A customer who supplies drive modules to robot builders wants a drive unit for a main axis of six-axis industrial robots: a 3 kW servo motor with a holding brake, absolute position sensing and a spur gear on its end. The robot builders fit it to their own arms as one unit. Expect 3,000 a year. Other arms will later need the gear at other distances from the mounting face, and nobody wants a new motor each time.

It must give 9.54 N·m at 3000 rpm and 28.6 N·m in bursts, and reach 5000 rpm. The robot's drive is 200 V three-phase, 18.6 A continuous and 56 A peak. The brake must hold 12 N·m with the power off and open on 24 V, which can sag 10 %. The arm has to know its position at switch-on without a homing run; the controller offers 5 V, RS-485 and a backup battery. The joint has a flat face, an 86 H7 bore and four M8 threads in a square on a 145 mm circle. The gear goes in through that bore and runs in grease: module 2, 20°, 40 teeth, profile shift 0.4, 10 mm wide, its middle 113 mm ahead of the face. There's 140 mm of room ahead of the face. Behind it there's 290 mm, 150 mm square, and on one side the lead outlet may stand 110 mm from the axis. Keep it under 17 kg. No grease may reach the motor. It needs IP65 apart from the plugs, in halls up to 40 °C. A fitter must be able to get a stuck unit out, and mustn't be able to swap the leads.

We turn, mill, grind, broach, laser-cut, press and hob gears (no tooth grinding), and we wind and assemble. Outside suppliers do castings, forgings, extrusions, mouldings, stampings, rubber, boards, heat treatment and coatings.

## Design

**A gear 113 mm out in front**

The gear sets the loads. Its pitch radius is 40 mm, so 28.6 N·m makes 28.6/0.040 = 715 N along the pitch circle and 715/cos 20° = 761 N on the tooth. Its tips measure 2·(40 + 2 + 0.8) = 85.6 mm and pass the 86 bore with 0.2 mm a side. The unit can therefore enter complete if nothing ahead of the locating collar is larger.

One long shaft, with a snout cast onto the motor's front, would have the fewest joints. Every other gear distance would then need a new rotor and a new die. I give the motor an ordinary face instead: a 120 mm flange, a 110 mm pilot and a 22 x 55 shaft end with a key. An adapter plate, a nose, an extension shaft and the gear go in front. Another distance changes only nose and extension.

The motor's bearings sit 14 and 196.5 mm behind the flange, the gear 126 ahead. On those two alone the front one would carry 761·322.5/182.5 = 1345 N, which a 6206, rated at 11,200 N static, can take. Stiffness is the trouble: I estimate 0.19 mm of movement at the gear, more than its 0.1 mm of backlash. So a 6007 goes into the nose, 91 mm ahead of the flange. Reckoned as a beam on the two front bearings, it carries 761·140/105 = 1015 N, the 6206 is left with about 254 N, and the gear should move about 0.02 mm. The price is three bearings in one line; 0.05 mm of error adds an estimated 350 N to the 6007. That is why the plate's register and bore are cut in one chucking, and the nose's spigot, collar and bearing seat in another.

Plate and nose are sand-cast grey iron, turned. An aluminium seat of 62 mm would open by 62·11e-6·60 = 0.04 mm when 60 K warmer, just where the tooth force lands. The extension is 42CrMo4, drawn onto the keyed shaft end by an M5 bolt.

A case-hardened gear would carry more, but it warps in the quench and we can't grind teeth. I finish-hob it in tempered 42CrMo4 and leave it so. I estimate 390 MPa on the flanks at rated torque and 670 at peak, of 770 allowed. Six M5 screws at 9.5 N·m pull about 9500 N each, so friction holds 6·9500·0.15·0.009 = 77 N·m.

**Torque from 56 A and 200 V**

The stator has 12 teeth with a coil on each, and the rotor eight poles. A distributed winding runs smoother, but its crossing end turns take length that the brake needs. The stack is 90 mm of 0.5 mm sheet with a 57 mm bore. At 9.54 N·m the rotor's 55 mm surface carries 9.54/(2π·0.0275²·0.09) = 22 kPa of shear, moderate for magnets on the surface. Each coil has 72 turns of 0.85 wire, four in parallel to a phase. I estimate 0.57 N·m an ampere, 29 N·m at 56 A, where the iron begins to saturate, and 174 V between lines at 5000 rpm. Rated torque takes 9.54/0.57 = 16.7 A and costs 3·16.7²·0.49/4 = 102 W in cold copper, nearer 150 W hot.

At 5000 rpm a 19 g magnet pulls outward with 0.019·0.0255·524² = 133 N. Eight in a row put 8·133/2π = 169 N into 45 x 0.2 mm of glass band, or 19 MPa.

At 540,000 stator sheets a year a progressive die is the obvious choice. The frame is extruded 6063. Die-cast, its 172 mm bore would lose 3 mm a side to one degree of draft, nearly the whole 3.5 mm wall. The stack is shrunk in by 0.18 mm, which puts up to 0.18/106·69,000 = 117 MPa into the wall, and 159 MPa with sheets at their upper limit of 0.065 more. At 110 °C the frame has outgrown the steel by 0.11, so 0.07 remains. Sheets at their lower limit leave 0.03, before the bore's own tolerance. A 4 mm pin therefore backs the fit up; alone it would see 28.6/0.053 = 540 N, or 43 MPa in shear. The brackets and covers are A380 die castings, machined only at faces, seats and holes.

The 6206 locates the rotor between circlips and shoulders. The 6205 behind floats against a wave washer, since frame and shaft differ by about 182·11e-6·80 = 0.16 mm over an 80 K rise. An O-ring round the outer ring of each of these two keeps it from creeping in warm aluminium.

**Holding with the power off**

A permanent-magnet brake is compact, but it opens only within a band of coil current. A spring-applied one just needs enough, which suits a sagging supply. It sits inside the frame behind the winding. Six springs of 124 N press an armature on a lined disc: 2·0.35·744·0.03125 = 16.3 N·m. At 21.6 V and hot, I estimate a pull of 1100 N across the 0.2 mm gap.

**Knowing the position**

An optical disc with 17-bit absolute code reads the angle, and the brake's stray field can't disturb it. A ring magnet is there for counting turns on the backup battery; the turn sensors, their counter and the RS-485 driver aren't in the model yet. The hub sits on a 1:10 taper, so it centres without play, and 1 mm stays free between disc and grating.

**Grease, water and leads**

A lip seal stands directly behind the gear, and a second closes the motor. The first runs at π·0.035·5000/60 = 9.2 m/s; both are FKM. An O-ring on the motor shaft's end shuts the draw bolt's hole, and sealant closes the joint between nose and plate. O-rings seal both brackets and the encoder cover, a gasket the lead box, and rubber grips every lead.

Each phase leaves on two 2 mm² wires, 18.6/4 = 4.7 A/mm². The three phase plugs have different keys; brake and earth share a four-pole plug, and the encoder has a flat twelve-pole one. Cable ties inside keep a pull off the joints and plugs there.

**Putting it together**

The brake is closed round its hub in plain view, with the disc already on the square. The rotor then stands upright on a tube under the shaft's rear shoulder, and the wound frame comes down over it. The front bearing is pressed on through the empty seal seat, so the force runs down the shaft and misses brake and balls. Encoder, covers and lead box follow, then the extension with its bearing, plate and nose, seal and gear.

Four M4 screws hold the adapter until the robot's M8 bolts pass through flange and plate. Two of the plate's corner holes are tapped M10 for jacking, and the M8 bolts pass through their cores. The joint's own M8 holes lie underneath, so the fitter first puts a short M8 set screw in each for the jacking screw to press on.

**Check against the brief**

- Rated torque, 5000 rpm and 40 °C halls: to be tested. The voltage leaves 26 V.
- 28.6 N·m peak: to be tested. An estimated 29 at 56 A is almost no margin. If it falls short, the stack must become longer, with fewer turns a coil.
- Brake: met, 16.3 N·m at the lining's guaranteed friction of 0.35. It needs 0.26 for 12 N·m; greasy linings at 0.21 would hold only 9.8, which could drop the arm on someone. The 6205 beside the brake therefore has rubbing FKM seals, since shields leave a gap for its grease. The unit's manual, still to be written, must also have the robot's controller load the closed brake with 12 N·m before every shift, the arm's weight included; if it slips, the controller lowers the arm and stops work.
- Opening at 21.6 V: to be tested. I expect it to work up to a 0.28 mm gap, which allows 0.08 mm of wear, so this is no service brake.
- Position at switch-on: not shown until the encoder board has those circuits; after that it depends on a live backup battery.
- Joint and gear sizes: met, with an 86 h7 collar, the 145 circle and the gear's middle at 113 mm. The flanks at peak torque are to be tested.
- Room: met. 123 of 140 mm ahead with screw heads, 255 of 290 behind, 134 of 150 square, the outlet at 98 of 110 with only the loose leads beyond it.
- Mass: met on an estimate of 15 kg, of 17.
- Grease and IP65: to be tested. First the joint between flange and plate needs sealant, as it has none and water could reach the 6007, and the seal's maker must confirm 9.2 m/s in grease.
- Other gear distances, jacking out and leads that can't be swapped: met.

The weak spots are the unground gear at 670 of 770 MPa, the line of three bearings, and the shrink fit at its smallest when hot. Before release the gear needs a full rating with its mate, the bearings a tolerance sum from pilot to nose seat, and the frame's bore limits that keep some grip at 110 °C.

design.py (build123d, millimetres) builds the pieces and their assembly, and ends with product, the parts list, where each made piece names the folder of its shop programs. Its other words: bodies: what moves as one, the first standing still; joins: how the copies of a body hold; joints: a tree, each at 0 in the pose drawn; after: joints that move first; stops: copies that meet at the end of a range; springs: their two ends; cables: drawn only; order: each copy with the way it comes from, and how far; show: about six seconds of the product at work; stands: false if it is held, hung or bolted down; mounted: what a wall, door or bench holds; part_of: the larger machine; carries: the load of its use; yearly: how many are made in a year; spec: the ratings, loads, sizes and flows of such a product; drives: what moves each axis; tools: tool points with their payload; tolerances: datums, sizes and fits that matter, by piece. Part 1 of 3:

FILE: design.py
"""3 kW robot-axis servo motor with holding brake, absolute encoder, adapter nose and spur gear.

Pieces on the axis are built with z along the shaft, toward the gear, and y up.
A name that ends in _Z is a station along the shaft, measured from the motor's flange face.
"""

import math

from build123d import *


# Shop sizes
PITCH = {3: 0.5, 4: 0.7, 5: 0.8, 6: 1.0, 10: 1.5}  # ISO metric coarse
CLEARANCE = {3: 3.4, 4: 4.5, 5: 5.5, 6: 6.6, 8: 9.0, 10: 11.0}  # ISO 273 medium
DRAFT, CORE_DRAFT = 1.5, 3  # degrees, outside and inside of die castings
STOCK = 0.5  # on machined faces of die castings
SAND_STOCK = 2.5  # on machined faces of sand castings
PLAY, GRIP = 0.03, 0.05  # a spigot under its bore, a pressed shaft over its bore
CLOSE_PLAY = 0.02  # the seats that centre nose and gear
LEAD_IN = 0.5  # chamfer on seats and spigots
BEARING_GRIP, K5 = 0.01, {25: (0.002, 0.011), 30: (0.002, 0.011), 35: (0.002, 0.013)}  # a shaft's seat over its bearing's bore, and its limits to ISO 286 k5
# Bearing seats in the housings are H6, keyways P9; they stand at their nominal size

# Frame
FRAME_W, FRAME_TUBE = 114, 113
FRAME_FRONT_Z, FRAME_REAR_Z = -14, -186
FRAME_L = FRAME_FRONT_Z - FRAME_REAR_Z
TOP_PAD_W, SIDE_PAD_W = 75, 72
NOTCH_R, SHOULDER_R, FIN_R = 4, 2, 0.6
TOP_GROOVE_AT, TOP_GROOVE_W, TOP_GROOVE_DEPTH = 27.5, 5, 3
SIDE_GROOVES = [(9.5, 13), (15, 20), (22, 27), (29, 34)]  # from and to, above and below the middle
FRAME_BORE, STATOR_SEAT = 104, 106
SPIGOT_L, SPIGOT_BORE = 5, 98  # of both brackets
CORD, RING_GROOVE_W, RING_GROOVE_DEPTH = 1.5, 2, 1.2  # O-rings and their grooves
BRACKET_RING, COVER_RING, SOCKET_RING = 103, 72, 9  # bores of the O-rings
FRAME_BOLTS = [(sx * 31.5, sy * 49.5) for sx, sy in ((1, 1), (-1, 1), (-1, -1), (1, -1))]
FRAME_BOLT_DEPTH = 16
WINDOW_Z, WINDOW_L, WINDOW_W, WINDOW_R = -155, 26, 22, 5
EARTH_Z, EARTH_PATCH_W, EARTH_PATCH_DEPTH = -175.5, 9, 0.2  # the patch is milled, and masked in painting
PIN_Z, PIN_D, PIN_L = -83, 4, 6  # backs up the stator's shrink fit
PIN_GRIP, DOWEL_GRIP, REAMER_ROOM = 0.02, 0.01, 0.6  # pin and dowels over their reamed holes; how much deeper a blind one is drilled
LABELS = [(-96.5, 50, 35), (-42, 40, 27)]  # station, length, width
LABEL_T, LABEL_R = 0.2, 0.5

# Front bracket: 120 flange with a 110 h7 pilot and four holes for M8, with washers, on a circle of 145
FLANGE, FLANGE_CORNERS, FLANGE_CORNER_T = 120, 162, 12
FLANGE_T = -FRAME_FRONT_Z
BOLT_CIRCLE, PLAIN_CORNERS, JACK_CORNERS = 145, (45, 225), (135, 315)
CORNER_HOLES = {PLAIN_CORNERS: CLEARANCE[8], JACK_CORNERS: CLEARANCE[10]}  # two let the M10 jacking screws through to the adapter plate
ADAPTER_SCREW_R, ADAPTER_SEAT_Z, ADAPTER_THREAD, M4_SINK_D = 60.5, -8, 9.2, 7.5  # four M4, sunk in the flange's back, keep the adapter on until the unit is bolted in
PILOT_D, PILOT_L = 110, 3
FRONT_WALL_Z, BEARING_WALL_Z, FRONT_RIBS, RIB_W = -10.5, -2.5, 8, 3  # the flange is cored out from the front
PILOT_BORE, SEAL_BOSS_D = 104, 55
FLANGE_POCKET_DEPTH, FLANGE_POCKET_AT, FLANGE_POCKET_D = 8, (41, 54.5), 5
FLANGE_POCKETS = [[(50, 15), (57, 15), (57, 45), (40, 29)], [(15, 50), (23, 48), (24, 57), (15, 57)]]  # in each quarter
FRONT_HUB_D, FRONT_HUB_Z = 71, -27
FRONT_BEARING, FRONT_BEARING_Z = (30, 62, 16), -22  # 6206, its rear face
SHOULDER_D, SHOULDER_RELIEF = 57, 0.8  # for outer rings of 62
MOTOR_SEAL, SEAL_STOP_D = (30, 47, 6), 41  # a press sleeve of 40 passes the stop and bears on the bearing's inner ring; the opened circlip follows it
BOLT_SINK_D, BOLT_SINK_DEPTH = 11, 8
BORE_CLIP_GROOVE, BORE_CLIP_SLOT, BORE_CLIP_T = 65, 2.15, 2  # DIN 472 62 x 2

# Rear bracket, measured from its face on the frame
REAR_PLATE_T, BOLT_BOSS_D, BOLT_BOSS_H = 5, 11, 11
DRUM_D, DRUM_H = 80, 13
COVER_SPIGOT_D, COVER_SPIGOT_L = 72, 4
REAR_HUB_D, REAR_HUB_H = 60, 22
REAR_POCKET_D, REAR_POCKET_DEPTH = 68, 9.5
REAR_BEARING, REAR_BEARING_Z = (25, 52, 15), -204  # 6205, its rear face
WAVE_OD, WAVE_ID, WAVE_T, WAVE_H = 51.6, 43.5, 0.6, 2.4
LUG_R, LUG_ANGLES, LUG_D, LUG_T = 44, (32, 148, 212, 328), 9, 4

# Encoder cover, cable clamp and grommet
COVER_Z, COVER_END_Z = FRAME_REAR_Z - DRUM_H, -242
COVER_L = COVER_Z - COVER_END_Z
COVER_D, COVER_R, COVER_DRAFT = 76, 2, 1
COVER_WALL, COVER_CHAMFER = 3, 2.2  # the chamfer holds the O-ring
PAD_W, PAD_H = 37, 39.5
CABLE_Z, CABLE_D = -230, 6
CLAMP_SCREW_Z, CLAMP_SCREW_AT = -222, 15
CLAMP_BACK, CLAMP_EARS, CLAMP_FRONT, CLAMP_W, CLAMP_T = 11.5, 12.5, 28, 22, 2  # from the cable: as wide as the pad to the end of its ears, then narrow
RIDGE_W, RIDGE_H, RIDGE_BACK = 14, 2, 8
GROMMET_D, GROMMET_H = 10, 8
GROMMET_FLANGE_D, GROMMET_FLANGE_T, GROMMET_SEAT_D, GROMMET_SEAT_DEPTH, CABLE_HOLE = 13.5, 2, 16, 1.6, 8.5
GROMMET_NECK_L, GROMMET_BORE = 4, CABLE_D - 0.5  # lines the cable hole and grips the cable
CLAMP_THREAD = 4.8  # blind, so that the cover stays tight

# Lead box, boot and sleeve
BOX_Z, BOX_L, BOX_W, BOX_TOP, BOX_R = -158.5, 49, 41, 72, 1.5
BOX_WALL, BOX_POST_D = 2.5, 7
GASKET_T, GASKET_GAP = 1, 0.8
GASKET_HOLE, GASKET_WINDOW = CLEARANCE[3], (-2.5, 37, 20)  # its middle, length and width
BOX_H = BOX_TOP - FRAME_W / 2 - GASKET_GAP
BOX_SCREWS = [(z, side * 15) for z in (-150, -179) for side in (-1, 1)]  # station, across
BOOT_Z, BOSS_D, BOSS_H = -151, 24, 2
BOOT_HOLE, BOOT_WAIST, BOOT_BORE, BOOT_LIP_T = 18, 19, 13.5, 2
BOOT_WEB_T, BOOT_SPREAD, BOOT_SQUEEZE = 8, 1.2, 0.15  # the web under the tie seals and grips each wire in a hole of its own
BOOT_FOOT_D, BOOT_NECK_D, BOOT_NECK_AT, BOOT_TOP = 21.5, 17, 84, 98
TIE_AT, TIE_W, TIE_T, SLEEVE_T = 93, 3.6, 1.2, 0.5

# Stator: 12 teeth, wound by a needle through the slot mouths; hot, it gives 0.57 N m an ampere, 29 N m at 56 A and 174 V at 5000 rpm
SHEET_T, SHEETS = 0.5, 180
STACK_L = SHEET_T * SHEETS
STACK_FRONT_Z = -37.5
STACK_REAR_Z = STACK_FRONT_Z - STACK_L
STATOR_BORE, SHRINK_FIT = 57, 0.18  # the frame goes on at 150 C, and still grips by 0.07 at 110 C
SHRINK_LIMITS = [-0.04, 0.065]  # on the sheets' rim: the least still grips when hot, the most leaves the cold frame elastic
TEETH, TOOTH_W, TOOTH_FROM, TOOTH_TO = 12, 8.5, 31, 46
SLOT_MOUTH_W, SLOT_MOUTH_TO = 3.5, 30
PEG_R, PEG_D, PEG_L, PIN_NOTCH_DEPTH = 49, 3, 2, 2.5
PIN_NOTCH_W, PIN_POCKET_L = 4.4, 6  # the pin finds its pocket however the stack's length and clocking stray
PEG_PLAY = 0.4  # the moulded pegs stand 85 apart, and stray 0.25 from the punched holes
INSULATOR_OD, INSULATOR_ID, INSULATOR_T, INSULATOR_H = 103, 58, 3.5, 13.5  # solder joints stay 2.5 clear of the coils
WINDING_R, COIL_STOP_H = 1, 5.5  # the edge that the wire bends round, and the post that keeps it from the bore
LINER_REACH = INSULATOR_T - WINDING_R  # creepage from the wire to the stack
LINER_T, COIL_GAP = 0.25, 1  # twice the gap is the needle's lane
WIRE_D, TAIL_R, TAIL_AT, TAIL_HOLE = 0.85, 35, 3, 1.2  # magnet wire and its two ends
BOARD_T, RING_BOARD_OD, RING_BOARD_ID = 1.6, 102, 62
RING_BOARD_Z = STACK_REAR_Z - INSULATOR_H
PHASE_PADS, PAD_HEIGHTS, PHASE_HOLE = {"U": -7.5, "V": 0, "W": 7.5}, (43.5, 40), 2  # across, up

# Rotor: 8 poles in two rows
POLES, SKEW = 8, 7.5
CORE_D, ROTOR_D, CORE_BORE = 47, 55, 32
NIB_W, NIB_H = 0.8, 0.5  # between the magnets
MAGNET_W, MAGNET_EDGE, BAND_T = 17, 1.5, 0.2
BALANCE_D, BALANCE_T, BALANCE_HOLE_R, BALANCE_HOLE = 54, 4, 21.5, 4
ROTOR_ANGLE = 2

# Motor shaft: 22 x 55 end with a JIS B 1301 key of 8 x 7
SHAFT_D, SHAFT_END_Z, TRACK_END_Z, COLLAR_D = 22, 55, 5, 37
TRACK_D, TRACK_LEAD_D, NECK_R = MOTOR_SEAL[0] - 0.1, 27, 1  # the bearing passes freely over the seal's track, and a cone leads the lip onto it
MOTOR_CLIP = (28.6, 5, 3.5, 2)  # DIN 471 30 x 1.5 keeps the front bearing on its collar: groove, lug, back and plier hole
DRIVE_KEY, DRIVE_KEY_Z, DRIVE_KEY_DEPTHS = (8, 7, 25), 26.5, (4, 3.3)  # depths in shaft and hub
BRAKE_KEY, BRAKE_KEY_DEPTHS = (6, 6, 14), (3.5, 2.8)
STUB_D, STUB_Z, STUB_END_Z, STUB_TAPER = 10, -205, -219, 1 / 10  # the taper centres the encoder hub without play
DOWEL_D, DOWEL_L, DOWEL_DEPTH, HUB_DOWEL_Z = 2.5, 8, 5, -208  # one clocks the encoder hub, two place the encoder board
HUB_DOWEL_LIMITS = [-0.008, 0.01]  # its hole stays under the dowel's size
DRAW_THREAD, STUB_THREAD = 12, 7.2

# Brake: six springs of 124 N on a mean radius of 31.3 hold 16.3 N m; hot and on 21.6 V, the coil pulls 1100 N across the gap, and opens it until that has worn to 0.28
BRAKE_D, BRAKE_BORE, BRAKE_L, BRAKE_SPIGOT_L = 90, 32, 22, 2.2
COIL_GROOVE_ID, COIL_GROOVE_OD, COIL_GROOVE_DEPTH, POTTING = 50, 67, 15.5, 0.15
BRAKE_R = 39  # circle of springs, sleeves and screws
MOUNT_ANGLES, SLEEVE_ANGLES, SPRING_ANGLES = range(0, 360, 120), range(60, 360, 120), range(30, 360, 60)
SPRING_D, SPRING_WIRE, SPRING_COILS, SPRING_FREE, POCKET_D, POCKET_DEPTH = 8, 1.5, 5, 16.5, 8.4, 13
AIR_GAP, ARMATURE_T, ARMATURE_BORE, GUIDE_HOLE = 0.2, 7.8, 33, 8.1
NOTCH_W, MOUNT_SINK_DEPTH = 8.25, 5  # let the mounting screws in
DISC_D, DISC_T, LINING_ID, LINING_T = 68, 2.8, 57, 1.5  # runs clear of the sleeves, which float on their screws
FIXED_PLATE_T, FIXED_PLATE_BORE, FLAT_HEAD_D = 3.8, 50, 9  # its screws lie flush, clear of the connection board
WIRE_NOTCH_W, WIRE_NOTCH_AT = 24, 38  # the phase wires pass through it
SLEEVE_D, SLEEVE_L = 8, AIR_GAP + ARMATURE_T + DISC_T + 2 * LINING_T  # ground to suit the measured armature and lined disc
HUB_AF, HUB_D, HUB_BORE, HUB_L, HUB_Z, DISC_PLAY = 38, 48, 30, 16, -155, 0.1
HUB_LEAD_IN = 0.8  # on the flats, for the disc
SET_SCREW_AT, SET_SCREW_L = 10, 8  # opposite the key; keeps the hub on its shoulder
BRAKE_LEAD_AT, BRAKE_LEAD_Z, BRAKE_LEAD_HOLE, LEAD_SLIT_W = 9, -169, 3.1, 2  # the leads go down the slits with the coil
BUSH_D, BUSH_BORE, BUSH_FROM, BUSH_L = 3, 2, 33, 12  # insulates a lead in its hole
POLE_Z = FRAME_REAR_Z + BRAKE_L
DISC_Z = POLE_Z + AIR_GAP + ARMATURE_T + LINING_T

# Encoder
BASE_Z = FRAME_REAR_Z - REAR_HUB_H
BASE_D, BASE_T, BASE_BORE, BASE_SPIGOT_BORE = 68, 4, 18, 43
BASE_SPIGOT_L = REAR_BEARING_Z - WAVE_H - BASE_Z
BASE_SCREW_R, BASE_BOSS_D, POST_R, POST_D = 31, 7, 28, 6.5
CODE_DISC_Z, CODE_DISC_D, CODE_DISC_T, TRACK_R = -220, 44, 1, 19
CODE_HUB_D, CODE_HUB_FRONT, CODE_HUB_BACK, CODE_FLANGE_D, CODE_FLANGE_T = 16, 13.5, 5, 26, 2
DISC_SEAT_PLAY = 0.2  # free of glue, so that the warm hub grows clear of the glass disc and the magnet
TAPER_ROOM, HUB_SLOT_DEPTH = 0.5, 3.5  # the hub seats on the taper alone; the slot takes the dowel
TURN_MAGNET_D = 22
ENCODER_BOARD_Z, ENCODER_BOARD_D, ENCODER_BOARD_BORE, BOARD_HOLE = -223.5, 66, 24, 3.2  # leaves 1 between disc and grating
DOWEL_R, DOWEL_ANGLES, DOWEL_POST_D = 30, (150, 330), 5.5
LED_D, LED_H, LED_POST_D, LED_POST_H, LED_SEAT = 5, 3.5, 8, 8, 1
ARRAY_W, ARRAY_H = 5, 1.5
SIGNALS, SOCKET_AT, LED_POLES, LED_SOCKET_AT = 8, 17.5, 2, 24.5
SOCKET_PITCH, SOCKET_RIM, SOCKET_L, SOCKET_H, INNER_PLUG_L, INNER_PLUG_H = 1.25, 3.25, 4.05, 4.25, 5.5, 2.6  # JST GH

# Adapter plate and nose
PLATE, PLATE_T, PLATE_CORNER, PLATE_CORNER_R, PLATE_DRAFT = 134, 13, 16, 5, 1
PLATE_EDGE = 0.5  # chamfer where the turned faces meet the cast rim
PLATE_BORE = 68  # the nose is a piece of its own, so that the groove round its root can be turned
PILOT_RELIEF = 0.5  # room in front of the motor's pilot, so that the plate lies on the flange alone
ROOT_GROOVE_D, ROOT_GROOVE_DEPTH = 92.5, 1.5
PLAIN_SINK, JACK_SINK = 10.4, 11.5  # M8 bolts pass the core of the M10 jacking threads
LOCATING_D, LOCATING_END_Z, COLLAR_LEAD_D, COLLAR_END_Z = 86, 18, 85.4, 23
NOSE_D, NOSE_ROOT_R, NOSE_STEP_Z, NOSE_TIP_D, NOSE_END_Z = 75, 4, 76, 73, 115
NOSE_Z, NOSE_SCREW_R, NOSE_SCREW_COUNT, NOSE_SCREW_Z, NOSE_THREAD = 8, 39, 6, 7.7, 7.5  # M4 from the motor side
# One 6007 stands behind the gear, and floats lengthwise. At 105 from the motor's bearing, 0.05 out of line loads it with 350 N
NOSE_BEARING, NOSE_BEARING_Z, NOSE_FLOAT = (35, 62, 14), 84, 0.5
NOSE_BORE, SEAT_RUN_IN = 63, 4  # the bearing passes freely up to its seat
NOSE_SEAL, NOSE_SEAL_Z, SEAL_WALL_Z, SEAL_WALL_BORE = (35, 52, 7), 107, 102, 44

# Extension shaft and gear; the bearing goes on from the socket end, so that it never crosses the seal's track
EXTENSION_D, EXTENSION_BODY_D, EXTENSION_Z, EXTENSION_COLLAR_D, EXTENSION_COLLAR_L = 35, 34.5, 8, 41, 3
REGISTER_D, SEAL_LEAD_IN = 32, 20  # a cone of that angle leads the seal's lip up from the gear's register
KEYWAY_END_Z, CHIP_ROOM_D, CHIP_ROOM_W = 41, 30, 4
DRAW_SEAT_Z, DRAW_SINK_D, GEAR_THREAD = 95, 9, 12
SHAFT_CLIP, SHAFT_CLIP_SLOT, SHAFT_CLIP_T = (33, 5.6, 3.9, 2.5), 1.6, 1.5  # DIN 471 35 x 1.5; the motor shaft's clip is as thick
# The flanks bear 390 MPa at rated torque and 670 at the peak, of 770. No wheel here grinds teeth, so they are finish-hobbed in tempered steel and not quenched again
MODULE, GEAR_TEETH, PRESSURE_ANGLE, SHIFT, BACKLASH = 2, 40, 20, 0.4, 0.1
GEAR_Z, GEAR_W, GEAR_CHAMFER, GEAR_HOLE = 121, 10, 0.6, 8
GEAR_D = MODULE * (GEAR_TEETH + 2 + 2 * SHIFT)
GEAR_SCREWS, GEAR_SCREW_R = 6, 9
GEAR_RECESS = 4
EXTENSION_END_Z = GEAR_Z + GEAR_RECESS

AXIS_HEIGHT = PLATE / 2


def polar(radius, angle):
    return radius * math.cos(math.radians(angle)), radius * math.sin(math.radians(angle))


def ring_of(radius, angles):
    return [polar(radius, angle) for angle in angles]


def slope(length, angle):
    """What a diameter gains over that length of draft."""
    return 2 * length * math.tan(math.radians(angle))


def rearward(z):
    """A sketch plane that looks toward the encoder; its y points down."""
    return Plane((0, 0, z), x_dir=(1, 0, 0), z_dir=(0, 0, -1))


def upward(height):
    """A sketch plane that looks up; its x runs along the shaft."""
    return Plane((0, height, 0), x_dir=(0, 0, 1), z_dir=(0, 1, 0))


def half_section(corners):
    """Half of a turned shape, from corners (diameter, z) or (diameter, z, chamfer or fillet, size)."""
    with BuildSketch(Plane.XZ) as section:
        with BuildLine():
            Polyline(*[(corner[0] / 2, corner[1]) for corner in corners], close=True)
        make_face()
        for d, z, *edge in corners:
            if edge:
                edge[0](section.vertices().sort_by_distance((d / 2, z, 0))[0], edge[1])
    return section.sketch


def drill_depth(m, thread):
    return thread + 2 * PITCH[m]


def tapped(m, thread):
    """A blind tapped hole, from z = 0 down, with its tap drill's point."""
    core, depth = m - PITCH[m], drill_depth(m, thread)
    with BuildPart() as hole:
        revolve(half_section([(0, 0), (m, 0), (m, -thread), (core, -thread), (core, -depth), (0, -depth - core / 2 * math.tan(math.radians(20)))]), Axis.Z)
    return hole.part


def pilot_drill(d):
    return round(0.95 * d, 1)


def dowel_hole():
    """A blind reamed hole, from z = 0 down; its drill goes on a little."""
    d, drill, depth = DOWEL_D - DOWEL_GRIP, pilot_drill(DOWEL_D - DOWEL_GRIP), DOWEL_DEPTH + REAMER_ROOM
    with BuildPart() as hole:
        revolve(half_section([(0, 0), (d, 0), (d, -DOWEL_DEPTH), (drill, -DOWEL_DEPTH), (drill, -depth), (0, -depth - drill / 2 * math.tan(math.radians(20)))]), Axis.Z)
    return hole.part


def plain_ring(outside, inside, height):
    with BuildPart() as ring:
        with BuildSketch():
            Circle(outside / 2)
            Circle(inside / 2, mode=Mode.SUBTRACT)
        extrude(amount=height)
    return ring.part


# Housing

def frame_outline():
    """A tube with four pads; the notches between them leave room for the mounting bolts."""
    with BuildSketch() as outline:
        RectangleRounded(TOP_PAD_W, FRAME_W, SHOULDER_R)
        RectangleRounded(FRAME_W, SIDE_PAD_W, FIN_R)
        Circle(FRAME_TUBE / 2)
        fillet([v for v in outline.vertices() if math.hypot(v.X, v.Y) < FRAME_TUBE / 2 + 0.01], NOTCH_R)
    return outline.sketch


def frame_section():
    with BuildSketch() as grooves:
        for start, end in SIDE_GROOVES:
            with GridLocations(0, start + end, 1, 2):
                Rectangle(2 * FRAME_W, end - start)
        Circle(FRAME_TUBE / 2, mode=Mode.SUBTRACT)
        with GridLocations(2 * TOP_GROOVE_AT, FRAME_W, 2, 2):
            Rectangle(TOP_GROOVE_W, 2 * TOP_GROOVE_DEPTH)
    with BuildSketch() as section:
        add(frame_outline())
        smooth = {(round(v.X, 2), round(v.Y, 2)) for v in section.vertices()}
        add(grooves.sketch, mode=Mode.SUBTRACT)
        fillet([v for v in section.vertices() if (round(v.X, 2), round(v.Y, 2)) not in smooth], FIN_R)
        Circle(FRAME_BORE / 2, mode=Mode.SUBTRACT)
    return section.sketch


FRAME_FRONT_BORE = [(FRAME_W + 30, 0), (STATOR_SEAT, 0, chamfer, 0.6), (STATOR_SEAT, STACK_REAR_Z - FRAME_FRONT_Z), (FRAME_BORE - 1, STACK_REAR_Z - FRAME_FRONT_Z)]
FRAME_REAR_BORE = [(FRAME_W + 30, -FRAME_L), (STATOR_SEAT, -FRAME_L, chamfer, 0.6), (STATOR_SEAT, SPIGOT_L + 0.2 - FRAME_L), (FRAME_BORE - 1, SPIGOT_L + 0.2 - FRAME_L)]


def make_frame():
    with BuildPart() as frame:
        extrude(frame_section(), amount=FRAME_L, dir=(0, 0, -1))
        revolve(half_section([*FRAME_FRONT_BORE, (FRAME_BORE - 1, 1), (FRAME_W + 30, 1)]), Axis.Z, mode=Mode.SUBTRACT)
        revolve(half_section([*FRAME_REAR_BORE, (FRAME_BORE - 1, -FRAME_L - 1), (FRAME_W + 30, -FRAME_L - 1)]), Axis.Z, mode=Mode.SUBTRACT)
        with Locations(Plane.XY, rearward(-FRAME_L)), Locations(*FRAME_BOLTS):
            add(tapped(6, FRAME_BOLT_DEPTH), mode=Mode.SUBTRACT)
        with BuildSketch(upward(FRAME_W / 2)):  # under the lead box: window, box screws and earth screw
            with Locations((WINDOW_Z - FRAME_FRONT_Z, 0)):
                RectangleRounded(WINDOW_L, WINDOW_W, WINDOW_R)
            with Locations(*[(z - FRAME_FRONT_Z, across) for z, across in BOX_SCREWS]):
                Circle(3 / 2)
            with Locations((EARTH_Z - FRAME_FRONT_Z, 0)):
                Circle(4 / 2)
        extrude(amount=-FRAME_W / 4, mode=Mode.SUBTRACT)
        with BuildSketch(upward(FRAME_W / 2)):  # bare patch for the earth lug; it runs out into the window
            with Locations(((EARTH_Z + WINDOW_Z) / 2 - FRAME_FRONT_Z, 0)):
                SlotCenterToCenter(WINDOW_Z - EARTH_Z, EARTH_PATCH_W)
        extrude(amount=-EARTH_PATCH_DEPTH, mode=Mode.SUBTRACT)
        with BuildSketch(Plane.YZ):  # stator pin
            with Locations((0, PIN_Z - FRAME_FRONT_Z)):
                Circle((PIN_D - PIN_GRIP) / 2)
        extrude(amount=-FRAME_W, mode=Mode.SUBTRACT)
    return frame.part


def spigot_groove(face, way):
    """The O-ring groove of a bracket's spigot, which starts at that face and runs that way: (root diameter, from, to)."""
    return STATOR_SEAT - 2 * RING_GROOVE_DEPTH, face + way * 1.5, face + way * (1.5 + RING_GROOVE_W)


def creep_groove(bearing, z):
    """The groove round a bearing that starts at z; its O-ring keeps the outer ring from creeping in the hot aluminium"""
    _, outside, width = bearing
    return outside + 2 * RING_GROOVE_DEPTH, z + (width - RING_GROOVE_W) / 2, z + (width + RING_GROOVE_W) / 2


def groove_section(root, start, end, mouth):
    return half_section([(root, start), (root, end), (mouth, end), (mouth, start)])


FRONT_SPIGOT_Z = FRAME_FRONT_Z - SPIGOT_L
BEARING_STOP_Z = FRONT_BEARING_Z + FRONT_BEARING[2]
SEAL_STOP_Z = PILOT_L - MOTOR_SEAL[2]
FRONT_BRACKET_FACE = [(MOTOR_SEAL[1] - 4, PILOT_L), (PILOT_D - PLAY, PILOT_L, chamfer, LEAD_IN), (PILOT_D - PLAY, 0), (FLANGE_CORNERS + 2, 0)]
FRONT_BRACKET_SEAL_SEAT = [(MOTOR_SEAL[1] + 4, PILOT_L), (MOTOR_SEAL[1], PILOT_L, chamfer, LEAD_IN), (MOTOR_SEAL[1], SEAL_STOP_Z), (SEAL_STOP_D - 4, SEAL_STOP_Z)]
FRONT_BRACKET_SPIGOT = [(SPIGOT_BORE - 2, FRONT_SPIGOT_Z), (STATOR_SEAT - PLAY, FRONT_SPIGOT_Z, chamfer, LEAD_IN), (STATOR_SEAT - PLAY, FRAME_FRONT_Z), (FLANGE_CORNERS + 2, FRAME_FRONT_Z)]
FRONT_BRACKET_BORE = [(FRONT_HUB_D, FRONT_HUB_Z), (FRONT_BEARING[1], FRONT_HUB_Z, chamfer, LEAD_IN), (FRONT_BEARING[1], BEARING_STOP_Z), (SHOULDER_D, BEARING_STOP_Z),
                      (SHOULDER_D, BEARING_STOP_Z + SHOULDER_RELIEF), (SEAL_STOP_D, BEARING_STOP_Z + SHOULDER_RELIEF), (SEAL_STOP_D, SEAL_STOP_Z + 1)]
FRONT_CLIP_GROOVE = (BORE_CLIP_GROOVE, FRONT_BEARING_Z, FRONT_BEARING_Z - BORE_CLIP_SLOT)
FRONT_CREEP_GROOVE = creep_groove(FRONT_BEARING, FRONT_BEARING_Z)
ADAPTER_SCREWS = ring_of(ADAPTER_SCREW_R, PLAIN_CORNERS + JACK_CORNERS)


def front_bracket_casting():
    top, back, rim = PILOT_L + STOCK, FRAME_FRONT_Z - STOCK, FRONT_SPIGOT_Z - STOCK
    pilot, spigot, seat = PILOT_D + 2 * STOCK, STATOR_SEAT + 2 * STOCK, FRONT_BEARING[1] - 2 * STOCK
    hub = FRONT_HUB_D + slope(back - FRONT_HUB_Z, DRAFT)
    with BuildPart() as casting:
        with BuildSketch(rearward(STOCK)) as flange:
            Rectangle(FLANGE, FLANGE)
            Circle(FLANGE_CORNERS / 2, mode=Mode.INTERSECT)
            fillet(flange.vertices(), 1.5)
        extrude(amount=STOCK - back, taper=DRAFT)
        with BuildSketch(Plane.XY.offset(back)):  # seats for the mounting bolts' heads
            with GridLocations(TOP_PAD_W + 2 + 40, SIDE_PAD_W + 2 + 40, 2, 2):
                RectangleRounded(40, 40, 9)
        extrude(amount=-FLANGE_CORNER_T - back, taper=45, mode=Mode.SUBTRACT)
        revolve(half_section([(0, top), (pilot, top), (pilot + slope(PILOT_L, CORE_DRAFT), STOCK), (spigot + slope(SPIGOT_L, CORE_DRAFT), back), (spigot, rim), (SPIGOT_BORE, rim),
                              (SPIGOT_BORE - slope(SPIGOT_L, CORE_DRAFT), back, fillet, 1.5), (hub, back, fillet, 1.5), (FRONT_HUB_D, FRONT_HUB_Z), (0, FRONT_HUB_Z)]), Axis.Z)
        with BuildPart(mode=Mode.SUBTRACT):  # the recess in the front, with its ribs
            revolve(half_section([(SEAL_BOSS_D, top), (SEAL_BOSS_D + slope(top - BEARING_WALL_Z, CORE_DRAFT), BEARING_WALL_Z, fillet, 1), (FRONT_HUB_D, BEARING_WALL_Z, fillet, 2),
                                  (FRONT_HUB_D + slope(BEARING_WALL_Z - FRONT_WALL_Z, CORE_DRAFT), FRONT_WALL_Z, fillet, 1.5),
                                  (PILOT_BORE - slope(top - FRONT_WALL_Z, 2), FRONT_WALL_Z, fillet, 1.5), (PILOT_BORE, top)]), Axis.Z)
            with BuildSketch(Plane.XY.offset(FRONT_WALL_Z)):
                with PolarLocations((SEAL_BOSS_D + PILOT_BORE) / 4, FRONT_RIBS):
                    Rectangle((PILOT_BORE - SEAL_BOSS_D) / 2 + 4, RIB_W + slope(top - FRONT_WALL_Z, CORE_DRAFT))
            extrude(amount=top - FRONT_WALL_Z, taper=CORE_DRAFT, mode=Mode.SUBTRACT)
        floor, seal_floor = BEARING_STOP_Z - STOCK, SEAL_STOP_Z + STOCK
        revolve(half_section([(0, FRONT_HUB_Z), (seat + 0.4, FRONT_HUB_Z), (seat + 0.4 - slope(floor - FRONT_HUB_Z, 2), floor, fillet, 1), (SEAL_STOP_D - 2 * STOCK, floor),
                              (SEAL_STOP_D - 2 * STOCK - 0.4, seal_floor), (MOTOR_SEAL[1] - 4 * STOCK, seal_floor), (MOTOR_SEAL[1] - 2 * STOCK, top), (0, top)]), Axis.Z, mode=Mode.SUBTRACT)
        with BuildSketch(rearward(STOCK)):  # corner holes
            for angles, d in CORNER_HOLES.items():
                with Locations(*[(x, -y) for x, y in ring_of(BOLT_CIRCLE / 2, angles)]):
                    Circle((d + slope(FLANGE_CORNER_T + STOCK, CORE_DRAFT)) / 2)
        extrude(amount=STOCK - back, taper=CORE_DRAFT, mode=Mode.SUBTRACT)
        with BuildSketch(rearward(STOCK)) as pockets:
            for corners in FLANGE_POCKETS:
                Polygon(*corners, align=None)
            Circle(pilot / 2 + STOCK, mode=Mode.SUBTRACT)
            fillet(pockets.vertices(), 1.2)
            with Locations(FLANGE_POCKET_AT):
                Circle(FLANGE_POCKET_D / 2)
            mirror(about=Plane.YZ)
            mirror(about=Plane.XZ)
        extrude(amount=STOCK + FLANGE_POCKET_DEPTH, taper=CORE_DRAFT, mode=Mode.SUBTRACT)
        with BuildSketch(Plane.XY.offset(back)):  # cored sinks of the adapter screws
            with Locations(*ADAPTER_SCREWS):
                Circle((M4_SINK_D - STOCK) / 2)
        extrude(amount=ADAPTER_SEAT_Z - STOCK - back, taper=CORE_DRAFT, mode=Mode.SUBTRACT)
        for places, d, start, stop in ((FRAME_BOLTS, BOLT_SINK_D, top, STOCK - BOLT_SINK_DEPTH), (FRAME_BOLTS, CLEARANCE[6], STOCK - BOLT_SINK_DEPTH, back),
                                       (ADAPTER_SCREWS, CLEARANCE[4], STOCK, ADAPTER_SEAT_Z - STOCK)):
            with BuildSketch(rearward(start)):  # cored holes
                with Locations(*places):
                    Circle((d - STOCK) / 2)
            extrude(amount=start - stop, taper=CORE_DRAFT, mode=Mode.SUBTRACT)
    return casting.part


def make_front_bracket():
    with BuildPart() as bracket:
        add(front_bracket_casting())
        front, behind = PILOT_L + 2, FRONT_HUB_Z - 2
        revolve(half_section([*FRONT_BRACKET_FACE, (FLANGE_CORNERS + 2, front), (MOTOR_SEAL[1] - 4, front)]), Axis.Z, mode=Mode.SUBTRACT)
        revolve(half_section([*FRONT_BRACKET_SEAL_SEAT, (SEAL_STOP_D - 4, front), (MOTOR_SEAL[1] + 4, front)]), Axis.Z, mode=Mode.SUBTRACT)
        revolve(half_section([*FRONT_BRACKET_SPIGOT, (FLANGE_CORNERS + 2, behind), (SPIGOT_BORE - 2, behind)]), Axis.Z, mode=Mode.SUBTRACT)
        revolve(half_section([*FRONT_BRACKET_BORE, (0, SEAL_STOP_Z + 1), (0, behind), (FRONT_HUB_D, behind)]), Axis.Z, mode=Mode.SUBTRACT)
        revolve(groove_section(*spigot_groove(FRAME_FRONT_Z, -1), STATOR_SEAT + 1), Axis.Z, mode=Mode.SUBTRACT)
        for groove in (FRONT_CLIP_GROOVE, FRONT_CREEP_GROOVE):
            revolve(groove_section(*groove, SHOULDER_D), Axis.Z, mode=Mode.SUBTRACT)
        with Locations(*FRAME_BOLTS):
            CounterBoreHole(CLEARANCE[6] / 2, BOLT_SINK_D / 2, BOLT_SINK_DEPTH, FLANGE_T)
        with Locations(rearward(FRAME_FRONT_Z)), Locations(*ADAPTER_SCREWS):
            CounterBoreHole(CLEARANCE[4] / 2, M4_SINK_D / 2, ADAPTER_SEAT_Z - FRAME_FRONT_Z, FLANGE_T)
    return bracket.part


REAR_BRACKET_SPIGOT = [(SPIGOT_BORE - 2, SPIGOT_L), (STATOR_SEAT - PLAY, SPIGOT_L, chamfer, LEAD_IN), (STATOR_SEAT - PLAY, 0), (FRAME_W + 26, 0)]
REAR_BRACKET_BORE = [(SPIGOT_BORE + 4, SPIGOT_L), (SPIGOT_BORE, SPIGOT_L, chamfer, LEAD_IN), (SPIGOT_BORE, 0), (REAR_BEARING[1], 0, chamfer, LEAD_IN), (REAR_BEARING[1], -REAR_HUB_H - 1)]
REAR_BRACKET_BACK = [(COVER_SPIGOT_D - 2.4, -DRUM_H - COVER_SPIGOT_L), (COVER_SPIGOT_D - PLAY, -DRUM_H - COVER_SPIGOT_L, chamfer, LEAD_IN), (COVER_SPIGOT_D - PLAY, -DRUM_H), (2 * LUG_R + LUG_D + 3, -DRUM_H)]
REAR_BRACKET_MOUTH = [(COVER_SPIGOT_D, -REAR_HUB_H), (REAR_BEARING[1], -REAR_HUB_H, chamfer, LEAD_IN), (REAR_BEARING[1], -REAR_HUB_H + 1)]
REAR_CREEP_GROOVE = creep_groove(REAR_BEARING, REAR_BEARING_Z - FRAME_REAR_Z)
BRAKE_THREAD, COVER_THREAD, BASE_THREAD = 9.2, 7.5, 7.5


def rear_bracket_casting():
    drum, step, end = -DRUM_H - STOCK, -DRUM_H - COVER_SPIGOT_L, -REAR_HUB_H - STOCK
    with BuildPart() as casting:
        with BuildSketch(rearward(STOCK)):
            add(frame_outline())
        extrude(amount=STOCK + REAR_PLATE_T, taper=DRAFT)
        revolve(half_section([(SPIGOT_BORE - 3 * STOCK, STOCK), (STATOR_SEAT + 3 * STOCK, STOCK), (STATOR_SEAT + 2 * STOCK, SPIGOT_L + STOCK), (SPIGOT_BORE - 2 * STOCK, SPIGOT_L + STOCK)]), Axis.Z)
        revolve(half_section([(0, -REAR_PLATE_T), (DRUM_D + 6, -REAR_PLATE_T + 1), (DRUM_D + 6, -REAR_PLATE_T), (DRUM_D + slope(DRUM_H - REAR_PLATE_T, DRAFT), -REAR_PLATE_T, fillet, 1.5), (DRUM_D, drum),
                              (COVER_SPIGOT_D + 3 * STOCK, drum), (COVER_SPIGOT_D + 2 * STOCK, step), (REAR_HUB_D + slope(step - end, CORE_DRAFT), step, fillet, 1), (REAR_HUB_D, end), (0, end)]), Axis.Z)
        revolve(half_section([(REAR_HUB_D - 0.5, STOCK), (REAR_POCKET_D + 0.5, STOCK), (REAR_POCKET_D - 0.5, -REAR_POCKET_DEPTH, fillet, 1.5), (REAR_HUB_D + 0.5, -REAR_POCKET_DEPTH, fillet, 1.5)]), Axis.Z, mode=Mode.SUBTRACT)
        for places, d, start, stop in ((FRAME_BOLTS, BOLT_BOSS_D, -REAR_PLATE_T, -BOLT_BOSS_H), (ring_of(BRAKE_R, MOUNT_ANGLES), LUG_D, STOCK, drum),
                                       (ring_of(BASE_SCREW_R, SLEEVE_ANGLES), BASE_BOSS_D + 0.3, step, end)):
            with BuildSketch(rearward(start)):
                with Locations(*places):
                    Circle(d / 2)
            extrude(amount=start - stop, taper=DRAFT)
        with BuildSketch(rearward(-REAR_PLATE_T)):  # lugs for the cover, tied to the drum
            for angle in LUG_ANGLES:
                with Locations(polar(LUG_R - 2.5, angle)):
                    SlotCenterToCenter(5, LUG_D + 0.5, rotation=angle)
            Circle(DRUM_D / 2 - 2, mode=Mode.SUBTRACT)
        extrude(amount=-REAR_PLATE_T - drum, taper=DRAFT)
        with BuildSketch(rearward(STOCK)):  # cored bolt holes
            with Locations(*FRAME_BOLTS):
                Circle(CLEARANCE[6] / 2 - STOCK / 2)
        extrude(amount=STOCK + BOLT_BOSS_H, taper=CORE_DRAFT, mode=Mode.SUBTRACT)
        bore = REAR_BEARING[1] - 2 * STOCK
        revolve(half_section([(0, STOCK), (bore, STOCK), (bore - slope(REAR_HUB_H / 2, 2.5), -REAR_HUB_H / 2), (bore, end), (0, end)]), Axis.Z, mode=Mode.SUBTRACT)
    return casting.part


def make_rear_bracket():
    with BuildPart() as bracket:
        add(rear_bracket_casting())
        front, behind = SPIGOT_L + 2, -REAR_HUB_H - 2
        revolve(half_section([*REAR_BRACKET_SPIGOT, (FRAME_W + 26, front), (SPIGOT_BORE - 2, front)]), Axis.Z, mode=Mode.SUBTRACT)
        revolve(half_section([*REAR_BRACKET_BORE, (0, -REAR_HUB_H - 1), (0, front), (SPIGOT_BORE + 4, front)]), Axis.Z, mode=Mode.SUBTRACT)
        revolve(half_section([*REAR_BRACKET_BACK, (REAR_BRACKET_BACK[-1][0], behind), (REAR_BRACKET_BACK[0][0], behind)]), Axis.Z, mode=Mode.SUBTRACT)
        revolve(half_section([*REAR_BRACKET_MOUTH, (0, -REAR_HUB_H + 1), (0, behind), (COVER_SPIGOT_D, behind)]), Axis.Z, mode=Mode.SUBTRACT)
        revolve(groove_section(*spigot_groove(0, 1), STATOR_SEAT + 1), Axis.Z, mode=Mode.SUBTRACT)
        revolve(groove_section(*REAR_CREEP_GROOVE, REAR_BEARING[1] - 1), Axis.Z, mode=Mode.SUBTRACT)
        with Locations(*FRAME_BOLTS):
            Hole(CLEARANCE[6] / 2)
        with Locations(*ring_of(BRAKE_R, MOUNT_ANGLES)):
            add(tapped(4, BRAKE_THREAD), mode=Mode.SUBTRACT)
        with Locations(rearward(-DRUM_H)), Locations(*ring_of(LUG_R, LUG_ANGLES)):
            add(tapped(4, COVER_THREAD), mode=Mode.SUBTRACT)
        with Locations(rearward(-REAR_HUB_H)), Locations(*ring_of(BASE_SCREW_R, SLEEVE_ANGLES)):
            add(tapped(3, BASE_THREAD), mode=Mode.SUBTRACT)
    return bracket.part


COVER_MOUTH = [(2 * LUG_R + LUG_D + 3, 0), (COVER_SPIGOT_D, 0, chamfer, COVER_CHAMFER), (COVER_SPIGOT_D, -COVER_SPIGOT_L - 1), (COVER_SPIGOT_D - 4, -COVER_SPIGOT_L - 1)]


def encoder_cover_casting():
    length = COVER_L + STOCK
    mouth, inside = COVER_D + slope(length, COVER_DRAFT), COVER_SPIGOT_D - STOCK
    with BuildPart() as casting:
        revolve(half_section([(0, STOCK), (mouth, STOCK), (COVER_D, -COVER_L, fillet, COVER_R), (0, -COVER_L)]), Axis.Z)
        with BuildSketch(rearward(STOCK)) as flange:
            Circle(DRUM_D / 2)
            with Locations(*ring_of(LUG_R, LUG_ANGLES)):
                Circle(LUG_D / 2)
            fillet([v for v in flange.vertices() if abs(math.hypot(v.X, v.Y) - DRUM_D / 2) < 0.01], 2)
        extrude(amount=STOCK + LUG_T, taper=DRAFT)
        top = PAD_H + STOCK / 2 + slope(length, COVER_DRAFT) / 2
        with BuildSketch(rearward(STOCK)):
            with Locations((0, -top / 2)):
                RectangleRounded(PAD_W + slope(length, COVER_DRAFT), top, 1.5)
        extrude(amount=length, taper=COVER_DRAFT)
        revolve(half_section([(0, STOCK), (inside, STOCK), (inside - slope(length - COVER_WALL, DRAFT), COVER_WALL - COVER_L, fillet, 1.5), (0, COVER_WALL - COVER_L)]), Axis.Z, mode=Mode.SUBTRACT)
    return casting.part


def make_encoder_cover():
    with BuildPart() as cover:
        add(encoder_cover_casting())
        revolve(half_section([*COVER_MOUTH, (COVER_SPIGOT_D - 4, 2), (COVER_MOUTH[0][0], 2)]), Axis.Z, mode=Mode.SUBTRACT)
        split(bisect_by=upward(PAD_H), keep=Keep.BOTTOM)
        with Locations(*ring_of(LUG_R, LUG_ANGLES)):
            Hole(CLEARANCE[4] / 2)
        with Locations(upward(PAD_H)):
            with Locations((CABLE_Z - COVER_Z, 0)):
                CounterBoreHole(CABLE_HOLE / 2, GROMMET_SEAT_D / 2, GROMMET_SEAT_DEPTH, PAD_H / 2)
            with Locations(*[(CLAMP_SCREW_Z - COVER_Z, side * CLAMP_SCREW_AT) for side in (-1, 1)]):
                add(tapped(3, CLAMP_THREAD), mode=Mode.SUBTRACT)
    return cover.part


def make_cable_clamp():
    """Origin under the cable; x along the shaft, z up."""
    ear = CLAMP_SCREW_Z - CABLE_Z
    with BuildPart() as clamp:
        with BuildSketch() as plate:
            with Locations((-CLAMP_BACK, 0)):
                Rectangle(CLAMP_BACK + CLAMP_EARS, PAD_W, align=(Align.MIN, Align.CENTER))
                Rectangle(CLAMP_BACK + CLAMP_FRONT, CLAMP_W, align=(Align.MIN, Align.CENTER))
            fillet(plate.vertices(), 2)
        extrude(amount=CLAMP_T, taper=CORE_DRAFT)
        with BuildSketch(Plane.XY.offset(CLAMP_T)):
            with Locations(((CLAMP_FRONT - 1 - RIDGE_BACK - RIDGE_H) / 2, 0)):
                RectangleRounded(CLAMP_FRONT - 1 + RIDGE_BACK + RIDGE_H, RIDGE_W + 2 * RIDGE_H, 3)
        extrude(amount=RIDGE_H, taper=50)
        for places, d, height in (([(0, 0)], GROMMET_D - 0.4, CLAMP_T + RIDGE_H), ([(ear, side * CLAMP_SCREW_AT) for side in (-1, 1)], CLEARANCE[3], CLAMP_T)):
            with BuildSketch():
                with Locations(*places):
                    Circle((d + slope(height, 2 * CORE_DRAFT)) / 2)
            extrude(amount=height, taper=2 * CORE_DRAFT, mode=Mode.SUBTRACT)
    return clamp.part


def make_grommet():
    top = GROMMET_SEAT_DEPTH + GROMMET_H
    with BuildPart() as grommet:
        revolve(half_section([(GROMMET_BORE, -GROMMET_NECK_L), (CABLE_HOLE, -GROMMET_NECK_L, chamfer, LEAD_IN), (CABLE_HOLE, 0), (GROMMET_FLANGE_D, 0), (GROMMET_FLANGE_D, GROMMET_FLANGE_T),
                              (GROMMET_D, GROMMET_FLANGE_T), (GROMMET_D, top, fillet, 1), (GROMMET_BORE, top)]), Axis.Z)
    return grommet.part


BOX_POSTS = [(z - BOX_Z, across) for z, across in BOX_SCREWS]

def make_lead_box():
    """Origin in the middle of its underside; x along the shaft, z up."""
    with BuildPart() as box:
        with BuildSketch():
            RectangleRounded(BOX_L, BOX_W, BOX_R)
        extrude(amount=BOX_H, taper=DRAFT)
        fillet(box.faces().sort_by(Axis.Z)[-1].edges(), 0.8)
        with BuildSketch(Plane.XY.offset(BOX_H)):
            with Locations((BOOT_Z - BOX_Z, 0)):
                Circle(BOSS_D / 2)
        extrude(amount=BOSS_H, taper=2 * CORE_DRAFT)
        with BuildPart(mode=Mode.SUBTRACT) as room:  # with a post round each screw
            with BuildSketch():
                RectangleRounded(BOX_L - 2 * BOX_WALL, BOX_W - 2 * BOX_WALL, 1.5)
            extrude(amount=BOX_H - BOX_WALL, taper=CORE_DRAFT)
            fillet(room.faces().sort_by(Axis.Z)[-1].edges(), 0.7)
            with BuildSketch(rearward(BOX_H - BOX_WALL)):
                with Locations(*[(x, y + math.copysign(BOX_POST_D / 2, y)) for x, y in BOX_POSTS]):
                    SlotCenterToCenter(BOX_POST_D, BOX_POST_D + slope(BOX_H - BOX_WALL, DRAFT), rotation=90)
            extrude(amount=BOX_H - BOX_WALL, taper=DRAFT, mode=Mode.SUBTRACT)
        with BuildSketch():
            with Locations(*BOX_POSTS):
                Circle((CLEARANCE[3] + slope(BOX_H, 2)) / 2)
        extrude(amount=BOX_H, taper=2, mode=Mode.SUBTRACT)
        with BuildSketch(Plane.XY.offset(BOX_H - BOX_WALL)):
            with Locations((BOOT_Z - BOX_Z, 0)):
                Circle(BOOT_HOLE / 2 + 0.2)
        extrude(amount=BOX_WALL + BOSS_H, taper=CORE_DRAFT, mode=Mode.SUBTRACT)
    return box.part


def make_box_gasket():
    middle, length, width = GASKET_WINDOW
    with BuildPart() as gasket:
        with BuildSketch():
            RectangleRounded(BOX_L, BOX_W, BOX_R)
            with Locations((middle, 0)):
                RectangleRounded(length, width, WINDOW_R, mode=Mode.SUBTRACT)
            with Locations(*BOX_POSTS):
                Circle(GASKET_HOLE / 2, mode=Mode.SUBTRACT)
        extrude(amount=GASKET_T)
    return gasket.part


def make_lead_boot():
    """Origin on top of the box's boss, z up; its groove snaps into the boss."""
    wall, neck, top = -BOX_WALL - BOSS_H, BOOT_NECK_AT - BOX_TOP - BOSS_H, BOOT_TOP - BOX_TOP - BOSS_H
    with BuildPart() as boot:
        revolve(half_section([(BOOT_BORE, wall - BOOT_LIP_T), (BOOT_HOLE - 0.5, wall - BOOT_LIP_T), (BOOT_FOOT_D, wall - 0.8), (BOOT_FOOT_D, wall), (BOOT_WAIST, wall), (BOOT_WAIST, 0),
                              (BOOT_FOOT_D, 0), (BOOT_FOOT_D, 2, fillet, 2), (BOOT_NECK_D, neck, fillet, 4), (BOOT_NECK_D, top, fillet, 0.8), (0, top), (0, top - BOOT_WEB_T), (BOOT_BORE, top - BOOT_WEB_T)]), Axis.Z)
        with BuildSketch(Plane.XY.offset(top)):
            for d, place in BOOT_HOLES:
                with Locations(place):
                    Circle(d / 2)
        extrude(amount=-BOOT_WEB_T, mode=Mode.SUBTRACT)
    return boot.part


def label(length, width):
    with BuildPart() as sticker:
        with BuildSketch():
            RectangleRounded(length, width, LABEL_R)
        extrude(amount=LABEL_T)
    return sticker.part


def make_rating_label():
    return label(*LABELS[0][1:])


def make_spare_label():
    return label(*LABELS[1][1:])


# Stator

HALF_PITCH = 180 / TEETH


def slot_side(inset=0.0):
    """One wall of the slot that lies along x, from its mouth to the middle of its floor."""
    def on_tooth(along, beside):
        (cx, cy), (sx, sy) = polar(along, HALF_PITCH), polar(beside, HALF_PITCH - 90)
        return cx + sx, cy + sy

    flank, floor = TOOTH_W / 2 + inset, TOOTH_TO - inset
    return [(SLOT_MOUTH_TO + 1.5 * inset, SLOT_MOUTH_W / 2), on_tooth(TOOTH_FROM + inset, flank), on_tooth(floor, flank), (floor / math.cos(math.radians(HALF_PITCH)), 0)]


def both_sides(side):
    return side + [(x, -y) for x, y in side[-2::-1]]


def slot_outline():
    return both_sides([(STATOR_BORE / 2 - 1, SLOT_MOUTH_W / 2), *slot_side()])


def slotted_ring(outside, inside):
    with BuildSketch() as ring:
        Circle(outside / 2)
        Circle(inside / 2, mode=Mode.SUBTRACT)
        with PolarLocations(0, TEETH, start_angle=HALF_PITCH):
            Polygon(*slot_outline()[::-1], align=None, mode=Mode.SUBTRACT)
    return ring.sketch


PEGS = ring_of(PEG_R, (90, 210, 330))


def make_stator_lamination():
    with BuildPart() as lamination:
        with BuildSketch():
            add(slotted_ring(STATOR_SEAT + SHRINK_FIT, STATOR_BORE))
            with Locations(*PEGS):
                Circle(PEG_D / 2, mode=Mode.SUBTRACT)
            with Locations((-STATOR_SEAT / 2, 0)):
                Rectangle(2 * PIN_NOTCH_DEPTH, PIN_NOTCH_W, mode=Mode.SUBTRACT)
        extrude(amount=SHEET_T)
    return lamination.part


def sheet_angle(k):
    """Only the sheets at the pin show it their notch. The others lie a third of a turn on or back, so that the pin stands in a closed pocket."""
    from_pin = STACK_REAR_Z + (k + 0.5) * SHEET_T - PIN_Z
    return 0 if abs(from_pin) < PIN_POCKET_L / 2 else math.copysign(360 / len(PEGS), from_pin)


def make_end_insulator():
    """Lies on the stack at z = 0; its walls keep the coils in and carry the connection board."""
    wall = INSULATOR_H - INSULATOR_T
    with BuildPart() as insulator:
        extrude(slotted_ring(INSULATOR_OD, INSULATOR_ID), amount=INSULATOR_T)
        with BuildPart(mode=Mode.PRIVATE) as edges:  # of one tooth, where the wire bends
            with BuildSketch(Plane.YZ.offset(TOOTH_FROM)):
                with Locations((0, INSULATOR_T)):
                    Rectangle(TOOTH_W, WINDING_R, align=(Align.CENTER, Align.MAX))
                    RectangleRounded(TOOTH_W, INSULATOR_T, WINDING_R, align=(Align.CENTER, Align.MAX), mode=Mode.SUBTRACT)
            extrude(amount=TOOTH_TO - TOOTH_FROM)
        with PolarLocations(0, TEETH):
            add(edges.part, mode=Mode.SUBTRACT)
        with BuildSketch(Plane.XY.offset(INSULATOR_T)):
            RegularPolygon(TOOTH_TO + 0.1 + INSULATOR_T, TEETH, major_radius=False, rotation=HALF_PITCH)
        extrude(amount=wall, taper=1)
        with BuildSketch(rearward(INSULATOR_H)):
            RegularPolygon(TOOTH_TO + 0.1 + slope(wall, 1) / 2, TEETH, major_radius=False, rotation=HALF_PITCH)
        extrude(amount=wall, taper=1, mode=Mode.SUBTRACT)
        with BuildSketch(Plane.XY.offset(INSULATOR_T)):
            with PolarLocations((INSULATOR_ID / 2 + TOOTH_FROM) / 2 + 0.05, TEETH):
                Rectangle(TOOTH_FROM - INSULATOR_ID / 2 - 0.2, TOOTH_W - 0.3)
        extrude(amount=COIL_STOP_H, taper=1)
        with BuildSketch(rearward(0)):
            with Locations(*[(x, -y) for x, y in PEGS]):
                Circle((PEG_D - PEG_PLAY) / 2)
        extrude(amount=PEG_L, taper=2)
    return insulator.part


def make_slot_liner():
    with BuildPart() as liner:
        with BuildSketch():
            Polygon(*both_sides(slot_side(LINER_T)), *both_sides(slot_side())[::-1], align=None)
        extrude(amount=STACK_L + 2 * LINER_REACH)
    return liner.part


def make_stator_coil():
    """72 turns round the tooth that lies along x; z = 0 is the middle of the stack."""
    width, length = TOOTH_W + 2 * LINER_T, STACK_L + 2 * INSULATOR_T
    with BuildPart() as coil:
        for along in (TOOTH_FROM + 2 * LINER_T, TOOTH_TO - LINER_T):
            build = along * math.tan(math.radians(HALF_PITCH)) - COIL_GAP - width / 2
            with BuildSketch(Plane.YZ.offset(along)):
                RectangleRounded(width + 2 * build, length + 2 * build, build + WINDING_R)
        loft(ruled=True)
        with BuildSketch(Plane.YZ):
            RectangleRounded(width, length, WINDING_R)
        extrude(amount=TOOTH_TO, mode=Mode.SUBTRACT)
        with BuildSketch(rearward(-length / 2 - 1)):
            with Locations((TAIL_R, -TAIL_AT), (TAIL_R, TAIL_AT)):
                Circle(WIRE_D / 2)
        extrude(amount=INSULATOR_H - INSULATOR_T + BOARD_T)
    return coil.part


def tail_places(tooth):
    (cx, cy), (sx, sy) = polar(TAIL_R, tooth * 2 * HALF_PITCH), polar(TAIL_AT, tooth * 2 * HALF_PITCH + 90)
    return [(cx + sx, cy + sy), (cx - sx, cy - sy)]


def make_connection_board():
    with BuildPart() as board:
        with BuildSketch():
            Circle(RING_BOARD_OD / 2)
            Circle(RING_BOARD_ID / 2, mode=Mode.SUBTRACT)
            with Locations(*[place for tooth in range(TEETH) for place in tail_places(tooth)]):
                Circle(TAIL_HOLE / 2, mode=Mode.SUBTRACT)
            with Locations(*[(across, up) for across in PHASE_PADS.values() for up in PAD_HEIGHTS]):
                Circle(PHASE_HOLE / 2, mode=Mode.SUBTRACT)
        extrude(amount=BOARD_T)
    return board.part


# Rotor

def rotor_outline():
    with BuildSketch() as outline:
        Circle(CORE_D / 2)
        with PolarLocations(CORE_D / 2, POLES, start_angle=180 / POLES):
            Rectangle(2 * NIB_H, NIB_W)
    return outline.sketch


def make_rotor_lamination():
    with BuildPart() as lamination:
        with BuildSketch():
            add(rotor_outline())
            Circle(CORE_BORE / 2, mode=Mode.SUBTRACT)
        extrude(amount=SHEET_T)
    return lamination.part


def make_rotor_magnet():
    """A crowned segment on the pole that lies along x."""
    foot, side = math.sqrt((CORE_D / 2) ** 2 - (MAGNET_W / 2) ** 2), MAGNET_W / 2
    with BuildPart() as magnet:
        with BuildSketch():
            with BuildLine():
                ThreePointArc((foot, side), (CORE_D / 2, 0), (foot, -side))
                Line((foot, -side), (foot + MAGNET_EDGE, -side))
                ThreePointArc((foot + MAGNET_EDGE, -side), (ROTOR_D / 2, 0), (foot + MAGNET_EDGE, side))
                Line((foot + MAGNET_EDGE, side), (foot, side))
            make_face()
        extrude(amount=STACK_L / 2)
    return magnet.part


def make_magnet_band():
    return plain_ring(ROTOR_D + 2 * BAND_T, ROTOR_D, STACK_L)


BALANCE_RING = [(CORE_BORE, 0, chamfer, LEAD_IN), (BALANCE_D, 0, chamfer, 0.3), (BALANCE_D, BALANCE_T, chamfer, 0.3), (CORE_BORE, BALANCE_T, chamfer, LEAD_IN)]


def make_balance_ring():
    with BuildPart() as ring:
        revolve(half_section(BALANCE_RING), Axis.Z)
        with PolarLocations(BALANCE_HOLE_R, POLES):  # for balancing compound
            Hole(BALANCE_HOLE / 2)
    return ring.part


def stub_d(z):
    return STUB_D - STUB_TAPER * (STUB_Z - z)


COLLAR_Z, HUB_STOP_Z, REAR_SHOULDER_Z = STACK_FRONT_Z + BALANCE_T, HUB_Z + HUB_L, REAR_BEARING_Z + REAR_BEARING[2]
CORE_SEAT_END_Z, NECK_Z = STACK_REAR_Z - BALANCE_T - 1, TRACK_END_Z + 1.5
FRONT_SEAT_D, REAR_SEAT_D = FRONT_BEARING[0] + BEARING_GRIP, REAR_BEARING[0] + BEARING_GRIP
SHAFT_FRONT = [(0, SHAFT_END_Z), (SHAFT_D - PLAY, SHAFT_END_Z, chamfer, 1), (SHAFT_D - PLAY, NECK_Z, fillet, NECK_R), (TRACK_LEAD_D, NECK_Z), (TRACK_D, TRACK_END_Z - 1.5),
               (TRACK_D, BEARING_STOP_Z), (FRONT_SEAT_D, BEARING_STOP_Z), (FRONT_SEAT_D, FRONT_BEARING_Z), (COLLAR_D, FRONT_BEARING_Z, chamfer, LEAD_IN)]
MOTOR_CLIP_GROOVE = (MOTOR_CLIP[0], BEARING_STOP_Z, BEARING_STOP_Z + SHAFT_CLIP_SLOT)
# The core's seat is knurled under the laminations and the balance rings.
SHAFT_REAR = [(COLLAR_D, COLLAR_Z, chamfer, LEAD_IN), (CORE_BORE + GRIP, COLLAR_Z), (CORE_BORE + GRIP, CORE_SEAT_END_Z), (CORE_BORE - 0.4, CORE_SEAT_END_Z - 1), (CORE_BORE - 0.4, HUB_STOP_Z),
              (HUB_BORE + PLAY, HUB_STOP_Z), (HUB_BORE + PLAY, HUB_Z), (HUB_BORE - 0.4, HUB_Z - 1), (HUB_BORE - 0.4, REAR_SHOULDER_Z, chamfer, 0.3), (REAR_SEAT_D, REAR_SHOULDER_Z),
              (REAR_SEAT_D, STUB_Z, chamfer, LEAD_IN), (STUB_D, STUB_Z), (stub_d(STUB_END_Z), STUB_END_Z, chamfer, LEAD_IN), (0, STUB_END_Z)]
HUB_DOWEL_FOOT = STUB_D / 2 - DOWEL_DEPTH
SHAFT_KEYWAYS = [(DRIVE_KEY_Z, SHAFT_D / 2 - DRIVE_KEY_DEPTHS[0], DRIVE_KEY), (HUB_Z + HUB_L / 2, HUB_BORE / 2 - BRAKE_KEY_DEPTHS[0], BRAKE_KEY)]  # station, floor, key


def make_motor_shaft():
    with BuildPart() as shaft:
        revolve(half_section(SHAFT_FRONT + SHAFT_REAR), Axis.Z)
        revolve(groove_section(*MOTOR_CLIP_GROOVE, COLLAR_D), Axis.Z, mode=Mode.SUBTRACT)
        for z, floor, (width, height, length) in SHAFT_KEYWAYS:
            with BuildSketch(Plane((floor, 0, z), x_dir=(0, 0, 1), z_dir=(1, 0, 0))):
                SlotOverall(length, width)
            extrude(amount=height, mode=Mode.SUBTRACT)
        with Locations((0, 0, SHAFT_END_Z)):
            add(tapped(5, DRAW_THREAD), mode=Mode.SUBTRACT)
        with Locations(rearward(STUB_END_Z)):
            add(tapped(4, STUB_THREAD), mode=Mode.SUBTRACT)
        with Locations(Pos(HUB_DOWEL_FOOT + DOWEL_DEPTH, 0, HUB_DOWEL_Z) * Rot(0, 90, 0)):
            add(dowel_hole(), mode=Mode.SUBTRACT)
    return shaft.part
